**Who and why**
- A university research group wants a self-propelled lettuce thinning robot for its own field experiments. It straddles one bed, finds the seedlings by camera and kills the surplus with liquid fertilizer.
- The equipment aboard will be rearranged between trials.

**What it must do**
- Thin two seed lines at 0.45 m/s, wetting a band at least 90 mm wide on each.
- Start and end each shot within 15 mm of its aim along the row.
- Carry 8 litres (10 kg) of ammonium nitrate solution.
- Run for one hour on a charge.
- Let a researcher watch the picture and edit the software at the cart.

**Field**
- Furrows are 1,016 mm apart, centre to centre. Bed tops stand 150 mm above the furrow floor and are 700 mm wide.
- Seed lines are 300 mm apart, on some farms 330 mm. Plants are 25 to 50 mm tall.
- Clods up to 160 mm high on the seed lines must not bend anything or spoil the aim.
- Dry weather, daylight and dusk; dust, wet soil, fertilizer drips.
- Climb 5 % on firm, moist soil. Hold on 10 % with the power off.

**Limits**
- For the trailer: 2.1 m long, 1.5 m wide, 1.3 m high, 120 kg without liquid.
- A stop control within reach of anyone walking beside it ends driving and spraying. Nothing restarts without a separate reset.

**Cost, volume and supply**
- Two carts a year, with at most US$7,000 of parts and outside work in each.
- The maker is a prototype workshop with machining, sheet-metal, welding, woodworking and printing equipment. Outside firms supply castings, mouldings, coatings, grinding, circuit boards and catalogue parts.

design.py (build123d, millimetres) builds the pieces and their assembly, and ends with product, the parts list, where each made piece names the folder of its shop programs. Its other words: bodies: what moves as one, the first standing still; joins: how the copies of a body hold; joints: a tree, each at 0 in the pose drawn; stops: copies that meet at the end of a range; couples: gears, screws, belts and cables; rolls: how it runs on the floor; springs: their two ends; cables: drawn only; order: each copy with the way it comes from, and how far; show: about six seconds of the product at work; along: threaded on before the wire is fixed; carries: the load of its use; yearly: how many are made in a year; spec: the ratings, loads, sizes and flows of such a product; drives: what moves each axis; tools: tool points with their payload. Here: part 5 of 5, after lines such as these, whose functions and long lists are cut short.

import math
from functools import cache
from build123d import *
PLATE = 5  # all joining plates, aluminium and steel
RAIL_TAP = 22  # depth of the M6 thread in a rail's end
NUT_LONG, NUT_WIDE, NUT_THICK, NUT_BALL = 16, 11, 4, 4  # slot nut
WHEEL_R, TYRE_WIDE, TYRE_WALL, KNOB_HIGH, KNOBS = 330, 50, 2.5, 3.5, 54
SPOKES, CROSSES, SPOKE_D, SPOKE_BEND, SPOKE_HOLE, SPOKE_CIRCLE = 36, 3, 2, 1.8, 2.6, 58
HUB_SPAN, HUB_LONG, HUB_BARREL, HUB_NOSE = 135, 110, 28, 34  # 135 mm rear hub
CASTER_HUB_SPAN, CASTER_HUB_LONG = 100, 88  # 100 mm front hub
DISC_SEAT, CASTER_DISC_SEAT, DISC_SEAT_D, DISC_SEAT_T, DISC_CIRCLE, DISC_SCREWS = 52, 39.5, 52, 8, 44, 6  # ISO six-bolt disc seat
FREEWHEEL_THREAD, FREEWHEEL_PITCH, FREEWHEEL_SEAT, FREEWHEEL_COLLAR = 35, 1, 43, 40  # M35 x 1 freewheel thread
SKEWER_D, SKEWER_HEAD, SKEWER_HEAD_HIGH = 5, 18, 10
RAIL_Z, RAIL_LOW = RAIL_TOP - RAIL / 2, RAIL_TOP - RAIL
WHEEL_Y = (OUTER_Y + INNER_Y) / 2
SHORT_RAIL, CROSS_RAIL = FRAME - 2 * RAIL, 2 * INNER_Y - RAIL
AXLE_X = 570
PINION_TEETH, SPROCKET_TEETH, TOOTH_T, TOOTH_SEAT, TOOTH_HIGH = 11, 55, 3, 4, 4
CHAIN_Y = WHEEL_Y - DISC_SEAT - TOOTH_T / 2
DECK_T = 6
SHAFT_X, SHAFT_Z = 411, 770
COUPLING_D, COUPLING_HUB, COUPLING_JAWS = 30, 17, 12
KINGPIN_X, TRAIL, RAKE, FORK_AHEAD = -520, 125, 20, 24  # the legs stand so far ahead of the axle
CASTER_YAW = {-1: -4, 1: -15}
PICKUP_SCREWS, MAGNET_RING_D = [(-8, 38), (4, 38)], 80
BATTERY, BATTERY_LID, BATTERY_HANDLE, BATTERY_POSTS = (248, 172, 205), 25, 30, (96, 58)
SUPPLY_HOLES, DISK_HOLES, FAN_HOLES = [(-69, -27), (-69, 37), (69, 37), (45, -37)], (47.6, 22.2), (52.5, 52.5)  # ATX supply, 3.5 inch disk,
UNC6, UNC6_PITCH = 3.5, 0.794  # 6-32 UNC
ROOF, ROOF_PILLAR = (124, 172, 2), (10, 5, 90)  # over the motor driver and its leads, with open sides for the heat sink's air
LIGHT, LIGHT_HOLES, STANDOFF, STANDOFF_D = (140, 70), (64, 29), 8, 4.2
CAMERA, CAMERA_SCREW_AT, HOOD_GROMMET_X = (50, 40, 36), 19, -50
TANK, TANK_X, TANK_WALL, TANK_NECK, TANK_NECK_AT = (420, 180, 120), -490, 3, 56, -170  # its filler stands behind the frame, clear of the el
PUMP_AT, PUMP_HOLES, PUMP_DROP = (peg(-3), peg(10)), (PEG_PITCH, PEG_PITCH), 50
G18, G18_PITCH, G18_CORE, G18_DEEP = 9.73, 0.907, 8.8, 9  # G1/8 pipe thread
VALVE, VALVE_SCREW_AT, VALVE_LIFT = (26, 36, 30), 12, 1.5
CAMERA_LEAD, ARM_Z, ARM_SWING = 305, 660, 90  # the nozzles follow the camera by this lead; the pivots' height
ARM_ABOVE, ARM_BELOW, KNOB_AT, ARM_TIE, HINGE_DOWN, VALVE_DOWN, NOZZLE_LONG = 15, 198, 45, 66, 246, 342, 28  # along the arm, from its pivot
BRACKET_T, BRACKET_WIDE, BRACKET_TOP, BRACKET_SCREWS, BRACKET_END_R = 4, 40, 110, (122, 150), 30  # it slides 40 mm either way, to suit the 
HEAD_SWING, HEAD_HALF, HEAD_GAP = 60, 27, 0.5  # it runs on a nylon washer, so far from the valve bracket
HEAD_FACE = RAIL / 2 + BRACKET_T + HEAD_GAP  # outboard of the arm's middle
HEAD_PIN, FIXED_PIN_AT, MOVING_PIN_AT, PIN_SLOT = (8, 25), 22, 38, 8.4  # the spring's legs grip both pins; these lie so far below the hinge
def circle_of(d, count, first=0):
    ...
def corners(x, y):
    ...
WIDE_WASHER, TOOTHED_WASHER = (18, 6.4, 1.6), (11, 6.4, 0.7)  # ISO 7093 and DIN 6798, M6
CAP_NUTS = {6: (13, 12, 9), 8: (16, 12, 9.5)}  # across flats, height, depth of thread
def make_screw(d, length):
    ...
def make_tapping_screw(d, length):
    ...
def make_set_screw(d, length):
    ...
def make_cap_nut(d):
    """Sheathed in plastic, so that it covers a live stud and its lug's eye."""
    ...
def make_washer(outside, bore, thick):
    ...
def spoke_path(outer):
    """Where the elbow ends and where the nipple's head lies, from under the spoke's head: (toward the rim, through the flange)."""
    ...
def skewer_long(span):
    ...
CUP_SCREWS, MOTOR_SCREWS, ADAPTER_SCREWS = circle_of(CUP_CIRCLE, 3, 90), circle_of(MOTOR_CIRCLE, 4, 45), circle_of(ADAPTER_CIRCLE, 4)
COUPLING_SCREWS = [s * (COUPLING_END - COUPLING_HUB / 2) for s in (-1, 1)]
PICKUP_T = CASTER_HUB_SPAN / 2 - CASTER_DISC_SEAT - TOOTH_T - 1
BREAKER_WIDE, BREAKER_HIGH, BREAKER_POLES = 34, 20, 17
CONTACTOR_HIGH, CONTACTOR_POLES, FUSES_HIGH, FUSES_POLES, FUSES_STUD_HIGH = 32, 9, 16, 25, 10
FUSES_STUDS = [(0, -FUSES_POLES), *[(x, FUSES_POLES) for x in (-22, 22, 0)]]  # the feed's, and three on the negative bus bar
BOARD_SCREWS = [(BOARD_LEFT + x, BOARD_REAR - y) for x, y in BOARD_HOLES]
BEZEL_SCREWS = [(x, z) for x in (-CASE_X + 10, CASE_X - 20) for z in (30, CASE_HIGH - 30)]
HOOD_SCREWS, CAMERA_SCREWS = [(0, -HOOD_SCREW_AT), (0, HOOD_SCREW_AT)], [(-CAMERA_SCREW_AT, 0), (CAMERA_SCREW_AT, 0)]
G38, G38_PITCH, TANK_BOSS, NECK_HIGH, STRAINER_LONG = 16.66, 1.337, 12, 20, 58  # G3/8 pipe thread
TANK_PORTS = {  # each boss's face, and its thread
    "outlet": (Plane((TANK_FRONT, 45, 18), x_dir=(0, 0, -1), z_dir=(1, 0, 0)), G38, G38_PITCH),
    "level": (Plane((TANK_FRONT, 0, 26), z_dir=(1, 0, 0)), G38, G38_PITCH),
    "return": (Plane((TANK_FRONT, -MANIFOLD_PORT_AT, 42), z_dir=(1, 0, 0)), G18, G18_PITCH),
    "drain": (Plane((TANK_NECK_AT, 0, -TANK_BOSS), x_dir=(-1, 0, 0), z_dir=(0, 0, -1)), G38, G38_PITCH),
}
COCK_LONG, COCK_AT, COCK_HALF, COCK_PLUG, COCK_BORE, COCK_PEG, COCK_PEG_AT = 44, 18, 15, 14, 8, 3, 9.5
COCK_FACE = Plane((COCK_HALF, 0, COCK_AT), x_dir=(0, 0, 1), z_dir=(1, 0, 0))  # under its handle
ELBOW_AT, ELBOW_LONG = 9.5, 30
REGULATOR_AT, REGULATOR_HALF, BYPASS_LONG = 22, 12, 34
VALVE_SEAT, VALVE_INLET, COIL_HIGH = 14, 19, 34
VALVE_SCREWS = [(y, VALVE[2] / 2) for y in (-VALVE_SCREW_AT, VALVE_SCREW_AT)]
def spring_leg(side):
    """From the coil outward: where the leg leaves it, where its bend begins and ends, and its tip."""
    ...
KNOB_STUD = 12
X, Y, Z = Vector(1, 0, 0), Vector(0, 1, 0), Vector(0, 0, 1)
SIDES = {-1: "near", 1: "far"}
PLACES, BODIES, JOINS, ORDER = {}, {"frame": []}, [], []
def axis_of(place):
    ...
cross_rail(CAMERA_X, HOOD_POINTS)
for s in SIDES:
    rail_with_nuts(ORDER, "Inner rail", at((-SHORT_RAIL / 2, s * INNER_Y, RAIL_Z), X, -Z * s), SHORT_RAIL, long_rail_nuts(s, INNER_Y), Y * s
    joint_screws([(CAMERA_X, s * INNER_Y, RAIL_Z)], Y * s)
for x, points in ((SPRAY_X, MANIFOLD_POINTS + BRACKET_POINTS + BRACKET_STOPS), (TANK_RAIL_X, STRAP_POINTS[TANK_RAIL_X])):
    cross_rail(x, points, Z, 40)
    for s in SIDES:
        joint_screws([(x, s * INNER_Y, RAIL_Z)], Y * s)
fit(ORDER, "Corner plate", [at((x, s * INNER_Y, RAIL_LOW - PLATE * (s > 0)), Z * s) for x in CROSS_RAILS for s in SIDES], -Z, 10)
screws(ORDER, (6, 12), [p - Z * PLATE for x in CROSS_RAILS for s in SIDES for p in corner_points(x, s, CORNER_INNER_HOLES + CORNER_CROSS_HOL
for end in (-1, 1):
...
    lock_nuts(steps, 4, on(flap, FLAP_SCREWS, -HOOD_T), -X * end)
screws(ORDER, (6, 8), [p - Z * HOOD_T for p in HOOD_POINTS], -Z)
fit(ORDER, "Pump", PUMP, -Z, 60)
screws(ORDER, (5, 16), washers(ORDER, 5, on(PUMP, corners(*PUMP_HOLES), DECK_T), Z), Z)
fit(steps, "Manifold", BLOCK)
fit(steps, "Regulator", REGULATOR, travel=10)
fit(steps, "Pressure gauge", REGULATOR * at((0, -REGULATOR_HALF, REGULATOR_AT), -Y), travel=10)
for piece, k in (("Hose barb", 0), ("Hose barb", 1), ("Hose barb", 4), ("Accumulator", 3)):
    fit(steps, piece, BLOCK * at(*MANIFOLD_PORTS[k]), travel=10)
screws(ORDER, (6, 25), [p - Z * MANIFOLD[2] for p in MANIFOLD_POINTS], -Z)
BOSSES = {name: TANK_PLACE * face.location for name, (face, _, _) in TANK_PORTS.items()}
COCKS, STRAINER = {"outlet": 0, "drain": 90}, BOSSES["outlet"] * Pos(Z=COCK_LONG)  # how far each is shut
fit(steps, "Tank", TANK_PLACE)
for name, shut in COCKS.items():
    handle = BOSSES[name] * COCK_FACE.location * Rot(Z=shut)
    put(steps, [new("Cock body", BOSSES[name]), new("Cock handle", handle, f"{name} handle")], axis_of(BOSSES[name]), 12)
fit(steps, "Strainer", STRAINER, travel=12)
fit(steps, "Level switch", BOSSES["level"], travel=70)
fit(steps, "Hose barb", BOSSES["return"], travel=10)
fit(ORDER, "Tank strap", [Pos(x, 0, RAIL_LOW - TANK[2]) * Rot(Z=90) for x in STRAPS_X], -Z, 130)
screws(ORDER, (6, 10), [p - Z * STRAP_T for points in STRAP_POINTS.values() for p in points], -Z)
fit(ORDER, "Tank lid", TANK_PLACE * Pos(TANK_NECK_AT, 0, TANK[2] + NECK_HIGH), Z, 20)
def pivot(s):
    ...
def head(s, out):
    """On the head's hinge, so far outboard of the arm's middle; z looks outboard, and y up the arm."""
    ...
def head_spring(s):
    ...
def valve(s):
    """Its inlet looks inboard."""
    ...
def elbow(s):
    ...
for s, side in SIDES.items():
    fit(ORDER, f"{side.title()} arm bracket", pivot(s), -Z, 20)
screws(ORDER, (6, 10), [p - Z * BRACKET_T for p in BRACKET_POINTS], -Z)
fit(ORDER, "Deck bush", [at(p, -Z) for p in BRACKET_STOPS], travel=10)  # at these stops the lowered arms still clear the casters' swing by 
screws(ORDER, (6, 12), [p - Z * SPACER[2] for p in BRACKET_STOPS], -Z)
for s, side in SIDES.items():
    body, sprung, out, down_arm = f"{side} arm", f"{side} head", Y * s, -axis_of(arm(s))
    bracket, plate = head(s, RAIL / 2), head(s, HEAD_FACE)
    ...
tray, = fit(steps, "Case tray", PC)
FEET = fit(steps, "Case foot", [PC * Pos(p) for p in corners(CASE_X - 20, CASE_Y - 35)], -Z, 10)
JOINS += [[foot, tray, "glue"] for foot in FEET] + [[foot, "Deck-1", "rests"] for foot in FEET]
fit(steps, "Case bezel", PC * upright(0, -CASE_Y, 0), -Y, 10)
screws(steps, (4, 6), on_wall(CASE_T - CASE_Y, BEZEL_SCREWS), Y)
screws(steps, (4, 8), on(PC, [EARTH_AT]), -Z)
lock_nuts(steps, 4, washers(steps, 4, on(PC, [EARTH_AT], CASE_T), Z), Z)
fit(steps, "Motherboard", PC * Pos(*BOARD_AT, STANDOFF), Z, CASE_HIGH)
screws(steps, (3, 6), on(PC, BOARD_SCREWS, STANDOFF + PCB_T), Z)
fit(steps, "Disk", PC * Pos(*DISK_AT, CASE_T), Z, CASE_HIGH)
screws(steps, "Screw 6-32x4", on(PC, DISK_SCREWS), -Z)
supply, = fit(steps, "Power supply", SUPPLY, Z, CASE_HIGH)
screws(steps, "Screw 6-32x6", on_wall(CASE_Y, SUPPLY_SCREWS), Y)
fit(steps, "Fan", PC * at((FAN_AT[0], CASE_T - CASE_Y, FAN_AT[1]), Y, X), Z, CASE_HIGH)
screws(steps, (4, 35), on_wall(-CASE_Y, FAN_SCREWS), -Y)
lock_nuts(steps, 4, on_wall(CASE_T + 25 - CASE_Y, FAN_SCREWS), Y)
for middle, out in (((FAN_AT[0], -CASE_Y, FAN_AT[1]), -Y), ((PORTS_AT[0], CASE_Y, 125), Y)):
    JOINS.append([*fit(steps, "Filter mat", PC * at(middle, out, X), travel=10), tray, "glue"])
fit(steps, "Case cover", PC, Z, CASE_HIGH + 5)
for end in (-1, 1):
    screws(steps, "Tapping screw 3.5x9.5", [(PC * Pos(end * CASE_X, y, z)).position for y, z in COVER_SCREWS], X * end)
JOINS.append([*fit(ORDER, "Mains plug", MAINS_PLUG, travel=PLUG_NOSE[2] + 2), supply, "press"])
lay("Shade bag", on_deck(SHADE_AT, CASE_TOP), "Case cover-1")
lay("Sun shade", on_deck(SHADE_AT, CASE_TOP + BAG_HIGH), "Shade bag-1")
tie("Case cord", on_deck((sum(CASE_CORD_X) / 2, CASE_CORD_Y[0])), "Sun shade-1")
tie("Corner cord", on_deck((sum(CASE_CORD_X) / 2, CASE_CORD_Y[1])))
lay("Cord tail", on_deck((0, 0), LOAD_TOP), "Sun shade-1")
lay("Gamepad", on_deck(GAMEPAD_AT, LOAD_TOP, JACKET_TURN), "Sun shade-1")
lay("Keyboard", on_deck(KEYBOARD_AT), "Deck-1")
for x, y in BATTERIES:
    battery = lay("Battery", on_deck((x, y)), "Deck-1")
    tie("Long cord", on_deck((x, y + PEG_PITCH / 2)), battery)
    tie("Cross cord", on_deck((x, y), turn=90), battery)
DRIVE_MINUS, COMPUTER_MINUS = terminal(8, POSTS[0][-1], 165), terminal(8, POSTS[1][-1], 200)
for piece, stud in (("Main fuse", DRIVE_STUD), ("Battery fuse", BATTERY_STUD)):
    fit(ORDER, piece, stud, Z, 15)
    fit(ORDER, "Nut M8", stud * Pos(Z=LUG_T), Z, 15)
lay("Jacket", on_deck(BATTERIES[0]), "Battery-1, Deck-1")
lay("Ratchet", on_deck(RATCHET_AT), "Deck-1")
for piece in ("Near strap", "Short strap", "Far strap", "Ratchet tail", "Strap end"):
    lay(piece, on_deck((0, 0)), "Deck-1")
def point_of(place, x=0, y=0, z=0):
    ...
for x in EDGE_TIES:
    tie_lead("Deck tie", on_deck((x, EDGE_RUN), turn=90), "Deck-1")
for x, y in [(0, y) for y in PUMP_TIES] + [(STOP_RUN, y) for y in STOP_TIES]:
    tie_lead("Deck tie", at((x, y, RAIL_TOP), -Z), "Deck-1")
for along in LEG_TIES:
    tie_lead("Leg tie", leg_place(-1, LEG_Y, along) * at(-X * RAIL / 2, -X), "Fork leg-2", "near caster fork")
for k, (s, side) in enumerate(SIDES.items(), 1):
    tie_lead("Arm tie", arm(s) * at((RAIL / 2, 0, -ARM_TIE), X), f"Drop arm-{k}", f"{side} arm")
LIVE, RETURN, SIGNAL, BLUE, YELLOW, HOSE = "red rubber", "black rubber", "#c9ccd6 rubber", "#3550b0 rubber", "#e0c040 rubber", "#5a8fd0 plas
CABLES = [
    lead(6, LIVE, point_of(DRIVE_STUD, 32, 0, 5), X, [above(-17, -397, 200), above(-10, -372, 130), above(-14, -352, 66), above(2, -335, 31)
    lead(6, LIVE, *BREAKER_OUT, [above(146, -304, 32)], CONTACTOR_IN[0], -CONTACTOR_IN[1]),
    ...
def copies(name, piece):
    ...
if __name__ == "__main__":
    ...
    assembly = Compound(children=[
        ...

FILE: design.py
        *copies("Wide washer M6", make_washer(*WIDE_WASHER)),  # Wide washer M6
        *copies("Toothed washer M6", make_washer(*TOOTHED_WASHER)),  # Toothed washer M6
        *copies("Tapping screw 2.2x6.5", make_tapping_screw(2.2, 6.5)),  # Tapping screw 2.2x6.5
        *copies("Nut M6", make_cap_nut(6)),  # Nut M6
        *copies("Nut M8", make_cap_nut(8)),  # Nut M8
        *copies("Screw M3x6", make_screw(3, 6)),  # Screw M3x6
        *copies("Screw M3x10", make_screw(3, 10)),  # Screw M3x10
        *copies("Screw M3x20", make_screw(3, 20)),  # Screw M3x20
        *copies("Screw 6-32x4", make_screw(UNC6, 4)),  # Screw 6-32x4
        *copies("Screw 6-32x6", make_screw(UNC6, 6)),  # Screw 6-32x6
        *copies("Screw M4x6", make_screw(4, 6)),  # Screw M4x6
        *copies("Screw M4x8", make_screw(4, 8)),  # Screw M4x8
        *copies("Screw M4x10", make_screw(4, 10)),  # Screw M4x10
        *copies("Screw M4x12", make_screw(4, 12)),  # Screw M4x12
        *copies("Screw M4x16", make_screw(4, 16)),  # Screw M4x16
        *copies("Screw M4x35", make_screw(4, 35)),  # Screw M4x35
        *copies("Screw M5x10", make_screw(5, 10)),  # Screw M5x10
        *copies("Screw M5x16", make_screw(5, 16)),  # Screw M5x16
        *copies("Screw M5x20", make_screw(5, 20)),  # Screw M5x20
        *copies("Screw M6x8", make_screw(6, 8)),  # Screw M6x8
        *copies("Screw M6x10", make_screw(6, 10)),  # Screw M6x10
        *copies("Screw M6x12", make_screw(6, 12)),  # Screw M6x12
        *copies("Screw M6x25", make_screw(6, 25)),  # Screw M6x25
        *copies("Screw M6x30", make_screw(6, 30)),  # Screw M6x30
        *copies("Screw M6x35", make_screw(6, 35)),  # Screw M6x35
        *copies("Screw M6x45", make_screw(6, 45)),  # Screw M6x45
        *copies("Set screw M6x8", make_set_screw(6, 8)),  # Set screw M6x8
        *copies("Set screw M4x8", make_set_screw(4, 8)),  # Set screw M4x8
        *copies("Tapping screw 3.5x13", make_tapping_screw(3.5, 13)),  # Tapping screw 3.5x13
        *copies("Tapping screw 3.5x9.5", make_tapping_screw(3.5, 9.5)),  # Tapping screw 3.5x9.5
    ])


# ======== The product
PITCHES = {3: 0.5, UNC6: UNC6_PITCH, 4: 0.7, 5: 0.8, 6: 1, 8: 1.25, 16: 1.5}


def thread(d, start, run, pitch=None, male=True):
    return {"male": male, "d": d, "pitch": pitch or PITCHES[d], "from": list(Vector(start)), "to": list(Vector(start) + run)}


def tapped(d, start, run, pitch=None):
    return thread(d, start, run, pitch, male=False)


def rail_threads(length):
    return [tapped(6, (0, 0, 0), Z * RAIL_TAP), tapped(6, (0, 0, length), -Z * RAIL_TAP)]


def disc_threads(seat):
    return [tapped(5, (x, y, seat), -Z * DISC_SEAT_T) for x, y in circle_of(DISC_CIRCLE, DISC_SCREWS)]


def skewer_thread(span):
    return [thread(SKEWER_D, (0, 0, -skewer_long(span)), Z * 20)]


def spoke_thread(outer):
    elbow, tip = (Vector(p.X, 0, p.Y) for p in spoke_path(outer))
    return thread(SPOKE_D, tip, (elbow - tip).normalized() * 9, 0.45)


def made(folder, material, finish, **words):
    return {"folder": folder, "material": material, "finish": finish, **words}


def bought(name, finish=None, grams=None, material=None, **words):
    return {"bought": name, **{k: v for k, v in (("finish", finish), ("grams", grams), ("material", material)) if v}, **words}


RAILS, ALUMINIUM, SHEET = ("aluminium 6063-T6", "aluminium"), ("aluminium 6061-T6", "aluminium"), ("aluminium 5052-H32", "aluminium")
STEEL, STAINLESS = ("mild steel S235", "zinc steel"), ("stainless steel 303", "stainless steel")
STRONG_STEEL = ("structural steel S355", "zinc steel")
PLYWOOD = ("plywood", "maple")
CORD, RED = "#1d5c40 rubber", "#f0301f fabric"
GEARMOTOR = "planetary gear motor 12 V 120 W, 30 to 1, 100 rpm 8 Nm, with thermal cut-out, 0.5 Nm spring brake and encoder"
REAR_HUB, FRONT_HUB = (f"bicycle hub {span} mm, 36 holes, six-bolt disc seat, sealed ball bearings, hollow axle" for span in (HUB_SPAN, CASTER_HUB_SPAN))
TOWER, COCK = "micro ATX tower case", "ball valve G3/8 with EPDM seats and thread sealant"
SOLENOID = "solenoid valve 12 V 6 W, normally closed, G1/8, 7 bar"
ANGULAR = "sealed angular contact ball bearing 7204, 20 x 47 x 14"
SLIP_RING, DRIVER, DISPLAY = "capsule slip ring, 4 ways, 2 A", "dual motor driver 12 V 2 x 25 A, with current limit and two low-side brake outputs", "LCD monitor 19 inch 120 V 35 W"
GEARING, MOTOR_RATED, MOTOR_PEAK, MOTOR_RPM, CHAIN_EFFICIENCY = SPROCKET_TEETH / PINION_TEETH, 8, 18, 100, 0.95

# All bearings are sealed on both sides; their balls and seals aren't drawn
PIECES = {
    "Side rail": made("side_rail", *RAILS),
    "End rail": made("end_rail", *RAILS, threads=rail_threads(SHORT_RAIL)),
    "Inner rail": made("inner_rail", *RAILS, threads=rail_threads(SHORT_RAIL)),
    "Cross rail": made("cross_rail", *RAILS, threads=rail_threads(CROSS_RAIL)),
    "Leg": made("leg", *RAILS),
    "Brace": made("brace", *RAILS),
    "Fork leg": made("fork_leg", *RAILS),
    "Tee plate": made("tee_plate", *ALUMINIUM),
    "Corner plate": made("corner_plate", *ALUMINIUM),
    "Gusset": made("gusset", *ALUMINIUM),
    "Axle plate": made("axle_plate", *STEEL),
    "Drop-out": made("drop_out", *STEEL),
    "Deck": made("deck", "MDF", "white paint"),
    "Hub": bought(REAR_HUB, "aluminium", 250, "aluminium",
        threads=[*disc_threads(DISC_SEAT), thread(FREEWHEEL_THREAD, (0, 0, -FREEWHEEL_SEAT), Z * (FREEWHEEL_SEAT - HUB_LONG / 2), FREEWHEEL_PITCH)]),
    "Caster hub": bought(FRONT_HUB, "aluminium", 180, "aluminium", threads=disc_threads(CASTER_DISC_SEAT)),
    "Drive axle": bought(REAR_HUB, "steel", 110, "steel"),
    "Caster axle": bought(FRONT_HUB, "steel", 75, "steel"),
    "Drive skewer": bought("bolt-on skewer M5 for 135 mm hubs", "steel", 35, "steel", threads=skewer_thread(HUB_SPAN)),
    "Caster skewer": bought("bolt-on skewer M5 for 100 mm hubs", "steel", 30, "steel", threads=skewer_thread(CASTER_HUB_SPAN)),
    "Sprocket": made("sprocket", "aluminium 7075-T6", "aluminium"),
    "Wheel disc": made("wheel_disc", *PLYWOOD),
    "Pinion": made("pinion", "steel C45", "blackened steel"),
    "Clamp washer": made("clamp_washer", *ALUMINIUM),
    "Slot shoe": made("slot_shoe", *ALUMINIUM),
    "Mount base": made("mount_base", *PLYWOOD),
    "Bearing cheek": made("bearing_cheek", *PLYWOOD),
    "Motor cheek": made("motor_cheek", *PLYWOOD),
    "Bearing cup": made("bearing_cup", "aluminium 6061-T6", "black anodised aluminium"),
    "Motor adapter": made("motor_adapter", *ALUMINIUM),
    "Jack shaft": made("jack_shaft", *STAINLESS),
    "Coupling": bought("jaw coupling 30 mm, keyed bores 12, 12.5 Nm rated, 25 Nm peak", "aluminium", 65, "aluminium",
        threads=[tapped(4, (COUPLING_D / 2, 0, z), -X * 7) for z in COUPLING_SCREWS]),
    "Key 4x4x14": bought("parallel key DIN 6885 A 4 x 4 x 14", "steel", 1.6, "steel"),
    "Key 5x5x14": bought("parallel key DIN 6885 A 5 x 5 x 14", "steel", 2.5, "steel"),
    "Crown": made("crown", *STRONG_STEEL),
    "Crown side": made("crown_side", *STRONG_STEEL),
    "Fork bush": made("fork_bush", "steel C45", "zinc steel"),
    "Fork cheek": made("fork_cheek", *PLYWOOD),
    "Kingpin": made("kingpin", "alloy steel 42CrMo4", "zinc steel"),
    "Caster housing": made("caster_housing", *ALUMINIUM),
    "Inner sleeve": made("inner_sleeve", *ALUMINIUM),
    "Outer sleeve": made("outer_sleeve", *ALUMINIUM),
    "Caster plate": made("caster_plate", *STRONG_STEEL),
    "Slip ring cap": made("slip_ring_cap", "ASA", "white plastic"),
    "Caster cap": made("caster_cap", "ASA", "white plastic"),
    "Case tray": bought(TOWER, "#1b1c22 paint", 2500, "steel", threads=[tapped(3, p, Z * STANDOFF) for p in BOARD_SCREWS]),
    "Case cover": bought(TOWER, "#1b1c22 paint", 2530, "steel"),
    "Case bezel": bought(TOWER, "aluminium", 290, "aluminium", threads=[tapped(4, p, Z * PLATE) for p in BEZEL_SCREWS]),
    "Hood": made("hood", "aluminium 5052-H32", "black paint"),
    "Flap": made("flap", "rubber EPDM", "black rubber"),
    "Driver roof": made("driver_roof", *SHEET),
    "Light board": made("light_board", "FR4", "white plastic"),
    "Controller board": made("controller_board", "FR4", "#14351f plastic"),
    "Manifold": made("manifold", "stainless steel 316", "stainless steel"),
    "Tank strap": made("tank_strap", *SHEET),
    "Valve bracket": made("valve_bracket", *SHEET),
    "Head plate": made("head_plate", *SHEET),
    "Arbor": made("arbor", *STAINLESS),
    "Head spring": made("head_spring", "stainless spring steel 301", "stainless steel"),
    "Head pin": bought("round threaded spacer M4, 8 x 25", "stainless steel", 7.5, "stainless steel", threads=[tapped(4, (0, 0, 0), Z * HEAD_PIN[1])]),
    "Head washer": bought("nylon shim washer 13 x 24 x 0.5", "white plastic", 0.2, "PA6"),
    "Drop arm": made("drop_arm", *RAILS),
    "Near arm bracket": made("near_arm_bracket", *SHEET),
    "Far arm bracket": made("far_arm_bracket", *SHEET),
    "Pivot bush": made("pivot_bush", *ALUMINIUM),
    "Spray shield": made("spray_shield", "ASA", "white plastic"),
    "Star knob": bought("star knob 32 mm, M6 x 12 steel stud", "black plastic", 16, "PA6", threads=[thread(6, (0, 0, 0), -Z * KNOB_STUD)]),
    "Slot nut": bought("T-slot nut M6 with spring ball, 10 series", "zinc steel", 4, "steel", threads=[tapped(6, (0, 0, 0), -Z * NUT_THICK)]),
    "Rim": bought("bicycle rim 559 x 24, 36 holes", "aluminium", 620, "aluminium"),
    "Inner spoke": bought("spoke 2 mm, laced inside", "stainless steel", 6.5, "stainless steel", flexible=True, threads=[spoke_thread(False)]),
    "Outer spoke": bought("spoke 2 mm, laced outside", "stainless steel", 6.5, "stainless steel", flexible=True, threads=[spoke_thread(True)]),
    "Nipple": bought("spoke nipple 2 x 12", "nickel", 1, "brass", threads=[tapped(SPOKE_D, (0, 0, 0), -Z * 9, 0.45)]),
    "Tyre": bought("knobby bicycle tyre 50-559", "#48433f rubber", 750, "rubber"),
    "Rim tape": bought("rim tape 26 inch", "black rubber", 25, "rubber"),
    "Spoke guard": bought("spoke guard 140 mm", "white plastic", 22, "PP"),
    "Inner tube": bought("bicycle inner tube 26 inch, Schrader valve", "black rubber", 190, "rubber"),
    "Freewheel": bought("screw-on freewheel, 5 speed, M35 x 1", "blackened steel", 340, "steel", threads=[tapped(FREEWHEEL_THREAD, (0, 0, 0), Z * 21, FREEWHEEL_PITCH)]),
    "Reflector": bought("clip-on spoke reflector", "white plastic", 20, "acrylic"),
    "Shaft bearing inner ring": bought("BEARING 6901"),
    "Shaft bearing outer ring": bought("BEARING 6901"),
    "Kingpin bearing inner ring": bought(ANGULAR, "steel", 36, "steel"),
    "Kingpin bearing outer ring": bought(ANGULAR, "steel", 74, "steel"),
    "Chain": bought("bicycle roller chain 1/2 x 1/8 inch, 108 links", "blackened steel", 400, "steel"),
    "Gearmotor": bought(GEARMOTOR, "aluminium", 2150, "aluminium", threads=[tapped(5, p, -Z * 10) for p in MOTOR_SCREWS]),
    "Gearmotor shaft": bought(GEARMOTOR, "steel", 47, "steel"),
    "Magnet ring": bought("magnetic encoder ring, 128 poles, six-bolt", "dark grey plastic", 45, "steel"),
    "Encoder pickup": bought("magnetic encoder read head 5 V 20 mA, 4096 counts a turn, IP67", "black plastic", 8, "PA6",
        threads=[tapped(3, p, Z * (PICKUP_T - 0.5)) for p in PICKUP_SCREWS]),
    "Slip ring": bought(SLIP_RING, "black plastic", 8, "PA6"),
    "Slip ring rotor": bought(SLIP_RING, "black plastic", 3, "PA6"),
    "Battery": bought("lead-acid battery 12 V 55 Ah, M8 studs", "black plastic", 15000, "PP",
        threads=[thread(8, (s * BATTERY_POSTS[0], BATTERY_POSTS[1], BATTERY[2] + 22), -Z * 10) for s in SIDES]),
    "Long cord": bought("elastic cord 6 mm, long", CORD, 25, "rubber", flexible=True),
    "Cross cord": bought("elastic cord 6 mm, short", CORD, 22, "rubber", flexible=True),
    "Case cord": bought("elastic cord 6 mm, extra long", CORD, 34, "rubber", flexible=True),
    "Corner cord": bought("elastic cord 6 mm, extra long, second", CORD, 33, "rubber", flexible=True),
    "Cord tail": bought("elastic cord 6 mm, offcut", CORD, 13, "rubber", prop=True),
    "Main breaker": bought("circuit breaker and isolator switch 12 V 60 A", "black plastic", 110, "bakelite",
        threads=[thread(6, (s * BREAKER_POLES, 0, BREAKER_HIGH + 10), -Z * 10) for s in SIDES]),
    "Ring lug M6": bought("tinned copper ring lug 6 mm2, M6", "zinc steel", 4, "copper"),
    "Small ring lug M6": bought("tinned copper ring lug 1.5 mm2, M6", "zinc steel", 3, "copper"),
    "Ring lug M8": bought("tinned copper ring lug 6 mm2, M8", "zinc steel", 6, "copper"),
    "Coil fuse": bought("stud-mounted fuse 3 A", "black plastic", 8, "PA6"),
    "Battery fuse": bought("battery terminal fuse 50 A", "black plastic", 45, "PA6"),
    "Main fuse": bought("battery terminal fuse 70 A", "black plastic", 45, "PA6"),
    "Deck tie": bought("cable tie 3.5 x 100", "black plastic", 0.4, "PA6", flexible=True),
    "Leg tie": bought("cable tie 3.5 x 150", "black plastic", 0.6, "PA6", flexible=True),
    "Arm tie": bought("cable tie 3.5 x 200", "black plastic", 0.7, "PA6", flexible=True),
    "Contactor": bought("power relay 12 V 80 A with 5 A holding contact, coil 2 W", "black plastic", 100, "PA6",
        threads=[thread(6, (0, s * CONTACTOR_POLES, CONTACTOR_HIGH + 8), -Z * 8) for s in SIDES]),
    "Fuse block": bought("blade fuse block 12 V with three-stud negative bus bar and 20 A relay: 50 A, 15 A and 5 A fuses", "dark grey plastic", 190, "PA6",
        threads=[thread(6, (x, y, FUSES_HIGH + FUSES_STUD_HIGH), -Z * FUSES_STUD_HIGH) for x, y in FUSES_STUDS]),
    "Motor driver sink": bought(DRIVER, "aluminium", 200, "aluminium"),
    "Motor driver board": bought(DRIVER, "#7a4a45 plastic", 90, "FR4"),
    "Roof pillar": bought("round threaded spacer M5, 10 x 90", "aluminium", 14, "aluminium",
        threads=[tapped(5, (0, 0, 0), Z * 12), tapped(5, (0, 0, ROOF_PILLAR[2]), -Z * 12)]),
    "Stop button": bought("emergency stop button 22 mm, latching", "#c8202c plastic", 35, "PA6", threads=[thread(22, (0, 0, 0), -Z * (DECK_T + 10), 1.5)]),
    "Stop contact block": bought("switch block for 22 mm buttons, normally closed, 24 V 3 A", "black plastic", 25, "PA6", threads=[tapped(22, (0, 0, 0), -Z * 11, 1.5)]),
    "Reset button": bought("push button switch in a sealed box, normally open, 24 V 3 A", "dark grey plastic", 40, "PA6"),
    "Inverter": bought("inverter 12 V to 120 V 400 W, fused and switched, with GFCI outlets", "#d8c23a paint", 800, "aluminium"),
    "Monitor stand": bought(DISPLAY, "#15171f plastic", 1500, "ABS"),
    "Monitor back": bought(DISPLAY, "#262c3c plastic", 1300, "ABS"),
    "Monitor screen": bought(DISPLAY, "#0a0c10 plastic", 1700, "glass"),
    "Monitor bezel": bought(DISPLAY, "#b9bfcc plastic", 250, "ABS"),
    "Video plug": bought("DVI plug of the video cable", "white plastic", 25, "PVC"),
    "Motherboard": bought("micro ATX motherboard with processor, cooler and memory, 12 V 90 W", "#1f5a34 plastic", 1100, "FR4"),
    "Power supply": bought("ATX power supply 120 V 300 W", "zinc steel", 1300, "steel", threads=[tapped(UNC6, (x, -z), -Z * 8) for x, z in SUPPLY_HOLES]),
    "Mains plug": bought("angled IEC C13 plug of the mains cord", "black plastic", 30, "PVC"),
    "Disk": bought("hard disk 3.5 inch, 12 V 7 W", "aluminium", 550, "aluminium", threads=[tapped(UNC6, p, Z * 4) for p in corners(*DISK_HOLES)]),
    "Fan": bought("fan 120 mm 12 V 2 W", "black plastic", 130, "PBT"),
    "Filter mat": bought("self-adhesive dust filter mat 96 x 96 x 4", "#17181c fabric", 3, "fabric"),
    "Keyboard": bought("wireless keyboard", "black plastic", 380, "ABS"),
    "Gamepad": bought("wireless gamepad", "#37476b plastic", 260, "ABS"),
    "Shade bag": bought("bag of the sun shade", "#17181c fabric", 120, "fabric"),
    "Sun shade": bought("pop-up sun shade, folded", "#f1efe8 fabric", 380, "fabric"),
    "Jacket": bought("jacket", "#2b2d3c fabric", 650, "fabric", prop=True),
    "Ratchet": bought("ratchet buckle for 38 mm webbing", "zinc steel", 300, "steel", prop=True),
    "Near strap": bought("tie-down webbing 38 mm, long", RED, 70, "fabric", prop=True),
    "Short strap": bought("tie-down webbing 38 mm, short", RED, 35, "fabric", prop=True),
    "Far strap": bought("tie-down webbing 38 mm, coiled", RED, 28, "fabric", prop=True),
    "Ratchet tail": bought("tie-down webbing 38 mm, tail", RED, 15, "fabric", prop=True),
    "Strap end": bought("tie-down webbing 38 mm, fixed end", RED, 5, "fabric", prop=True),
    "Camera": bought("colour machine vision camera, USB 5 V 2 W, C-mount", "dark grey paint", 110, "aluminium",
        threads=[tapped(25.4, (0, 0, -CAMERA[2]), Z * 6, 0.794), *[tapped(3, p, -Z * 6) for p in CAMERA_SCREWS]]),
    "Lens": bought("C-mount lens 4.5 mm", "black paint", 70, "aluminium", threads=[thread(25.4, (0, 0, 0), Z * 4, 0.794)]),
    "Tank": bought("tank 8 litres", "white plastic", 790, "HDPE", threads=[thread(TANK_NECK, (TANK_NECK_AT, 0, TANK[2] + NECK_HIGH), -Z * 14, 4),
        *[tapped(d, face.origin, -face.z_dir * TANK_BOSS, pitch) for face, d, pitch in TANK_PORTS.values()]]),
    "Tank lid": bought("vented screw lid 56 mm", "black plastic", 18, "PP", threads=[tapped(TANK_NECK, (0, 0, 0), -Z * 14, 4)]),
    "Cock body": bought(COCK, "black plastic", 28, "PP",
        threads=[thread(G38, (0, 0, 0), -Z * 9, G38_PITCH), tapped(G38, (0, 0, COCK_LONG), -Z * 10, G38_PITCH)]),
    "Cock handle": bought(COCK, "#c8202c plastic", 10, "PP"),
    "Level switch": bought("float switch 24 V 0.5 A, G3/8 with thread sealant", "white plastic", 18, "PP", threads=[thread(G38, (0, 0, 0), -Z * 9, G38_PITCH)]),
    "Pump": bought("diaphragm pump 12 V 60 W, 5.3 l/min, with 4.1 bar pressure switch", "black plastic", 1500, "PP",
         threads=[tapped(5, p, -Z * 10) for p in corners(*PUMP_HOLES)]),
    "Strainer": bought("suction strainer 80 mesh, G3/8 with thread sealant", "white plastic", 25, "PP", threads=[thread(G38, (0, 0, 0), -Z * 9, G38_PITCH)]),
    "Accumulator": bought("diaphragm accumulator 0.1 litre 10 bar, G1/8 with thread sealant", "stainless steel", 260, "stainless steel",
        threads=[thread(G18, (0, 0, 0), -Z * 7, G18_PITCH)]),
    "Regulator": bought("bypass pressure regulator 1 to 5 bar, 8 l/min, set to 2.8 bar, G1/8 with thread sealant", "stainless steel", 170, "stainless steel",
        threads=[thread(G18, (0, 0, 0), -Z * 7, G18_PITCH), tapped(G18, (0, -REGULATOR_HALF, REGULATOR_AT), Y * 8, G18_PITCH)]),
    "Pressure gauge": bought("pressure gauge 40 mm, 0 to 6 bar, G1/8 with thread sealant", "stainless steel", 70, "stainless steel",
        threads=[thread(G18, (0, 0, 0), -Z * 7, G18_PITCH)]),
    "Hose barb": bought("hose barb G1/8 x 6, with thread sealant", "stainless steel", 12, "stainless steel", threads=[thread(G18, (0, 0, 0), -Z * 7, G18_PITCH)]),
    "Elbow barb": bought("elbow hose barb G1/8 x 6, with thread sealant", "stainless steel", 24, "stainless steel", threads=[thread(G18, (0, 0, 0), -Z * 7, G18_PITCH)]),
    "Suction hose end": bought("end of the 10 mm hose, with its ear clamp", HOSE, 4, "PVC"),
    "Pressure hose end": bought("end of the 6 mm hose, with its ear clamp", HOSE, 2.5, "PVC"),
    "Nozzle": bought("even flat fan nozzle 40 degrees, 0.25 l/min at 2.8 bar, G1/8 with thread sealant", "stainless steel", 35, "stainless steel",
        threads=[thread(G18, (0, 0, 0), Z * 7, G18_PITCH)]),
    "Valve body": bought(SOLENOID, "stainless steel", 210, "stainless steel",
        threads=[tapped(G18, (0, 0, 0), Z * G18_DEEP, G18_PITCH), tapped(G18, (VALVE[0] / 2, 0, VALVE_INLET), -X * 7.5, G18_PITCH),
        *[tapped(4, (-VALVE[0] / 2, y, z), X * 8) for y, z in VALVE_SCREWS]]),
    "Valve plunger": bought(SOLENOID, "stainless steel", 7, "stainless steel"),
    "Deck grommet": bought("grommet 20 mm for 6 mm panels", "black rubber", 2, "rubber"),
    "Hood grommet": bought("grommet 20 mm for 2 mm panels", "black rubber", 1.5, "rubber"),
    "Board spacer": bought("nylon spacer 7 x 3.4 x 6", "white plastic", 0.3, "PA6"),
    "Deck bush": bought("steel spacer 14 x 6.4 x 6", "zinc steel", 5.7, "steel"),
    "Standoff": bought("STANDOFF M3x8"),
    "Case foot": bought("FOOT 20x4"),
    "Axle nut": bought("serrated skewer nut M5, self-locking", "steel", 10, "steel", threads=[tapped(SKEWER_D, (0, 0, 0), Z * SKEWER_HEAD_HIGH)]),
    "Hooked washer": bought("hooked safety washer for 9 mm bicycle axles", "zinc steel", 2.7, "steel"),
    "Kingpin nut": bought("all-metal self-locking thin nut M16 x 1.5", "zinc steel", 18, "steel", threads=[tapped(16, (0, 0, 0), Z * 8)]),
    "Kingpin washer": bought("hardened washer ISO 7092 M16, 300 HV", "zinc steel", 7.6, "steel"),
    "Cross dowel": bought("cross dowel M5, 10 x 12", "zinc steel", 5, "steel", threads=[tapped(5, (0, 0, -4.5), Z * 9)]),
    "Sunk screw M5x30": bought("ISO10642 M5x30"),

    "Sunk screw M4x10": bought("ISO10642 M4x10"),
    "Cap screw M5x25": bought("ISO4762 M5x25"),
    "Lock nut M3": bought("ISO10511 M3"),
    "Lock nut M4": bought("ISO10511 M4"),
    "Lock nut M5": bought("ISO7040 M5"),
    "Lock nut M6": bought("ISO7040 M6"),
    "Washer M3": bought("ISO7089 M3"),
    "Washer M4": bought("ISO7089 M4"),
    "Washer M5": bought("ISO7089 M5"),
    "Wide washer M6": bought("wide washer ISO 7093 M6", "zinc steel", 2.8, "steel"),
    "Toothed washer M6": bought("toothed lock washer DIN 6798 A M6", "stainless steel", 0.3, "stainless steel"),
    "Tapping screw 2.2x6.5": bought("TAPPING 2.2x6.5"),
    "Nut M6": bought("insulated terminal cap nut M6", "black plastic", 4, "PA6", threads=[tapped(6, (0, 0, 0), Z * CAP_NUTS[6][2])]),
    "Nut M8": bought("insulated terminal cap nut M8", "black plastic", 6, "PA6", threads=[tapped(8, (0, 0, 0), Z * CAP_NUTS[8][2])]),
    "Screw M3x6": bought("ISO7380 M3x6"),
    "Screw M3x10": bought("ISO7380 M3x10"),
    "Screw M3x20": bought("ISO7380 M3x20"),
    "Screw 6-32x4": bought("pan head screw 6-32 UNC x 4 mm", "zinc steel", 0.6, "steel", threads=[thread(UNC6, (0, 0, 0), -Z * 4)]),
    "Screw 6-32x6": bought("pan head screw 6-32 UNC x 6 mm", "zinc steel", 0.7, "steel", threads=[thread(UNC6, (0, 0, 0), -Z * 6)]),
    "Screw M4x6": bought("ISO7380 M4x6"),
    "Screw M4x8": bought("ISO7380 M4x8"),
    "Screw M4x10": bought("ISO7380 M4x10"),
    "Screw M4x12": bought("ISO7380 M4x12"),
    "Screw M4x16": bought("ISO7380 M4x16"),
    "Screw M4x35": bought("ISO7380 M4x35"),
    "Screw M5x10": bought("ISO7380 M5x10"),
    "Screw M5x16": bought("ISO7380 M5x16"),
    "Screw M5x20": bought("ISO7380 M5x20"),
    "Screw M6x8": bought("ISO7380 M6x8"),
    "Screw M6x10": bought("ISO7380 M6x10"),
    "Screw M6x12": bought("ISO7380 M6x12", "blackened steel"),
    "Screw M6x25": bought("ISO7380 M6x25"),
    "Screw M6x30": bought("ISO7380 M6x30"),
    "Screw M6x35": bought("ISO7380 M6x35", "blackened steel"),
    "Screw M6x45": bought("ISO7380 M6x45", "blackened steel"),
    "Set screw M6x8": bought("ISO4026 M6x8"),
    "Set screw M4x8": bought("ISO4026 M4x8"),
    "Tapping screw 3.5x13": bought("TAPPING 3.5x13"),
    "Tapping screw 3.5x9.5": bought("TAPPING 3.5x9.5"),
}

JOINTS, COUPLES, DRIVES, STOPS, SPRINGS = [], [], [], [], []
for k, (s, side) in enumerate(SIDES.items(), 1):
    JOINTS += [
        {"name": f"{side} wheel", "type": "hinge", "on": "frame", "moves": f"{side} drive wheel", "at": [AXLE_X, s * WHEEL_Y, WHEEL_R], "axis": [0, 1, 0]},
        {"name": f"{side} shaft", "type": "hinge", "on": "frame", "moves": f"{side} jack shaft", "at": [SHAFT_X, s * CHAIN_Y, SHAFT_Z], "axis": [0, 1, 0]},
        {"name": f"{side} swivel", "type": "hinge", "on": "frame", "moves": f"{side} caster fork", "at": [KINGPIN_X, s * WHEEL_Y, RAIL_Z], "axis": [0, 0, 1]},
        {"name": f"{side} caster", "type": "hinge", "on": f"{side} caster fork", "moves": f"{side} caster wheel",
            "at": list((swivel(s) * Pos(-TRAIL, 0, WHEEL_R)).position), "axis": list(Plane(swivel(s)).y_dir)},
        {"name": f"{side} drop", "type": "hinge", "on": "frame", "moves": f"{side} arm", "at": list(pivot(s).position), "axis": [0, -1, 0], "range": [0, ARM_SWING],
            "holds_by": [f"Drop arm-{k}", f"{side.title()} arm bracket-1"]},
        {"name": f"{side} breakaway", "type": "hinge", "on": f"{side} arm", "moves": f"{side} head", "at": list(head(s, HEAD_FACE + BRACKET_T / 2).position),
            "axis": [0, 1, 0], "range": [-HEAD_SWING, HEAD_SWING], "after": {f"{side} drop": ARM_SWING}},
        {"name": f"{side} valve", "type": "slide", "on": f"{side} head", "moves": f"{side} plunger", "at": list(point_of(valve(s), z=VALVE_SEAT)),
            "axis": list(axis_of(valve(s))), "range": [0, VALVE_LIFT]},
    ]
    COUPLES.append({"follows": f"{side} shaft", "drive": f"{side} wheel", "between": [f"Pinion-{k}", f"Sprocket-{k}"], "belt": f"Chain-{k}", "ratio": GEARING})
    DRIVES += [
        {"joint": f"{side} wheel", "by": [f"Gearmotor-{k}", f"Gearmotor shaft-{k}"], "rated": MOTOR_RATED * GEARING * CHAIN_EFFICIENCY,
            "peak": MOTOR_PEAK * GEARING * CHAIN_EFFICIENCY, "speed": 6 * MOTOR_RPM / GEARING, "brake": True},
        {"joint": f"{side} valve", "by": [f"Valve body-{k}", f"Valve plunger-{k}"], "rated": 8, "peak": 12, "speed": 200},
    ]
    STOPS += [{"joint": f"{side} valve", "at": lift, "between": [f"Valve plunger-{k}", f"Valve body-{k}"]} for lift in (0, VALVE_LIFT)]
    STOPS += [{"joint": f"{side} drop", "at": angle, "between": [f"Star knob-{k}", f"{side.title()} arm bracket-1"]} for angle in (0, ARM_SWING)]
    STOPS += [{"joint": f"{side} breakaway", "at": way * HEAD_SWING, "between": [f"Head plate-{k}", f"Head pin-{2 * k}"]} for way in (-1, 1)]
    tips = [list(point_of(head_spring(s), *spring_leg(leg)[-1])) for leg in (-1, 1)]
    SPRINGS.append({"copy": f"Head spring-{k}", "from": [f"{side} arm", tips[0]], "to": [f"{side} head", tips[1]], "window": True})
for k, (name, shut) in enumerate(COCKS.items(), 1):
    face, pair = BOSSES[name] * COCK_FACE.location, [f"Cock handle-{k}", f"Cock body-{k}"]
    JOINTS.append({"name": f"{name} cock", "type": "hinge", "on": "frame", "moves": f"{name} handle", "at": list(face.position), "axis": list(axis_of(face)),
        "range": [-shut, 90 - shut], "holds_by": pair})
    STOPS += [{"joint": f"{name} cock", "at": angle - shut, "between": pair} for angle in (0, 90)]

product = {
    "name": "Field lettuce thinning robot",
    "yearly": 2,  # a research prototype
    "pieces": PIECES,
    "bodies": BODIES,
    "joins": JOINS,
    "joints": JOINTS,
    "couples": COUPLES,
    "drives": DRIVES,
    "stops": STOPS,
    "springs": SPRINGS,
    "rolls": {"along": [1, 0, 0], "wheels": [["near wheel", "Tyre-1"], ["far wheel", "Tyre-2"], ["near caster", "Tyre-3"], ["far caster", "Tyre-4"]]},
    "cables": CABLES,
    "order": ORDER,
    "tools": [{"on": f"Nozzle-{k}", "at": list(point_of(valve(s), z=-NOZZLE_LONG)), "payload_kg": 0} for k, s in enumerate(SIDES, 1)]
    + [{"on": "Tank-1", "at": [TANK_X, 0, RAIL_LOW - TANK[2] / 2], "payload_kg": 10}],
    "carries": [{"on": ["Tank-1"], "newtons": 100}],  # 8 litres of fertilizer
    "show": [
        {"move": {"near drop": ARM_SWING, "far drop": ARM_SWING}, "seconds": 0.8},
        {"light": True, "seconds": 0.3},
        {"move": {"roll": 500, "near swivel": -CASTER_YAW[-1], "far swivel": -CASTER_YAW[1]}, "seconds": 1.1},
        {"move": {"roll": 600, "near valve": VALVE_LIFT, "far valve": VALVE_LIFT}, "seconds": 0.3, "steady": True},
        {"move": {"roll": 1100, "near valve": 0, "far valve": 0}, "seconds": 1.1},
        {"move": {"roll": 1200, "near breakaway": HEAD_SWING * 2 / 3}, "seconds": 0.3},
        {"move": {"roll": 1250, "near breakaway": 0}, "seconds": 0.2},
        {"move": {"near drop": 0, "far drop": 0}, "seconds": 0.7},
        {"move": {"roll": 900, "near swivel": 180 - CASTER_YAW[-1], "far swivel": -180 - CASTER_YAW[1]}, "seconds": 1.1},
        {"move": {"roll": 0}, "seconds": 1.4},
    ],
    "spec": {
        "grams": 90000,
        "volts": 12,
        "size": [1900, None, 1200],
        # the liquid is ammonium nitrate in water
        "flows": [{"of": "water", "bar": 2.8, "in": list(point_of(elbow(s), ELBOW_LONG - 2, 0, ELBOW_AT)), "out": list(point_of(valve(s), z=6 - NOZZLE_LONG)),
            "open": {f"{side} valve": VALVE_LIFT}, "shut": {f"{side} valve": 0}, "bore": 0.5} for s, side in SIDES.items()],
    },
}
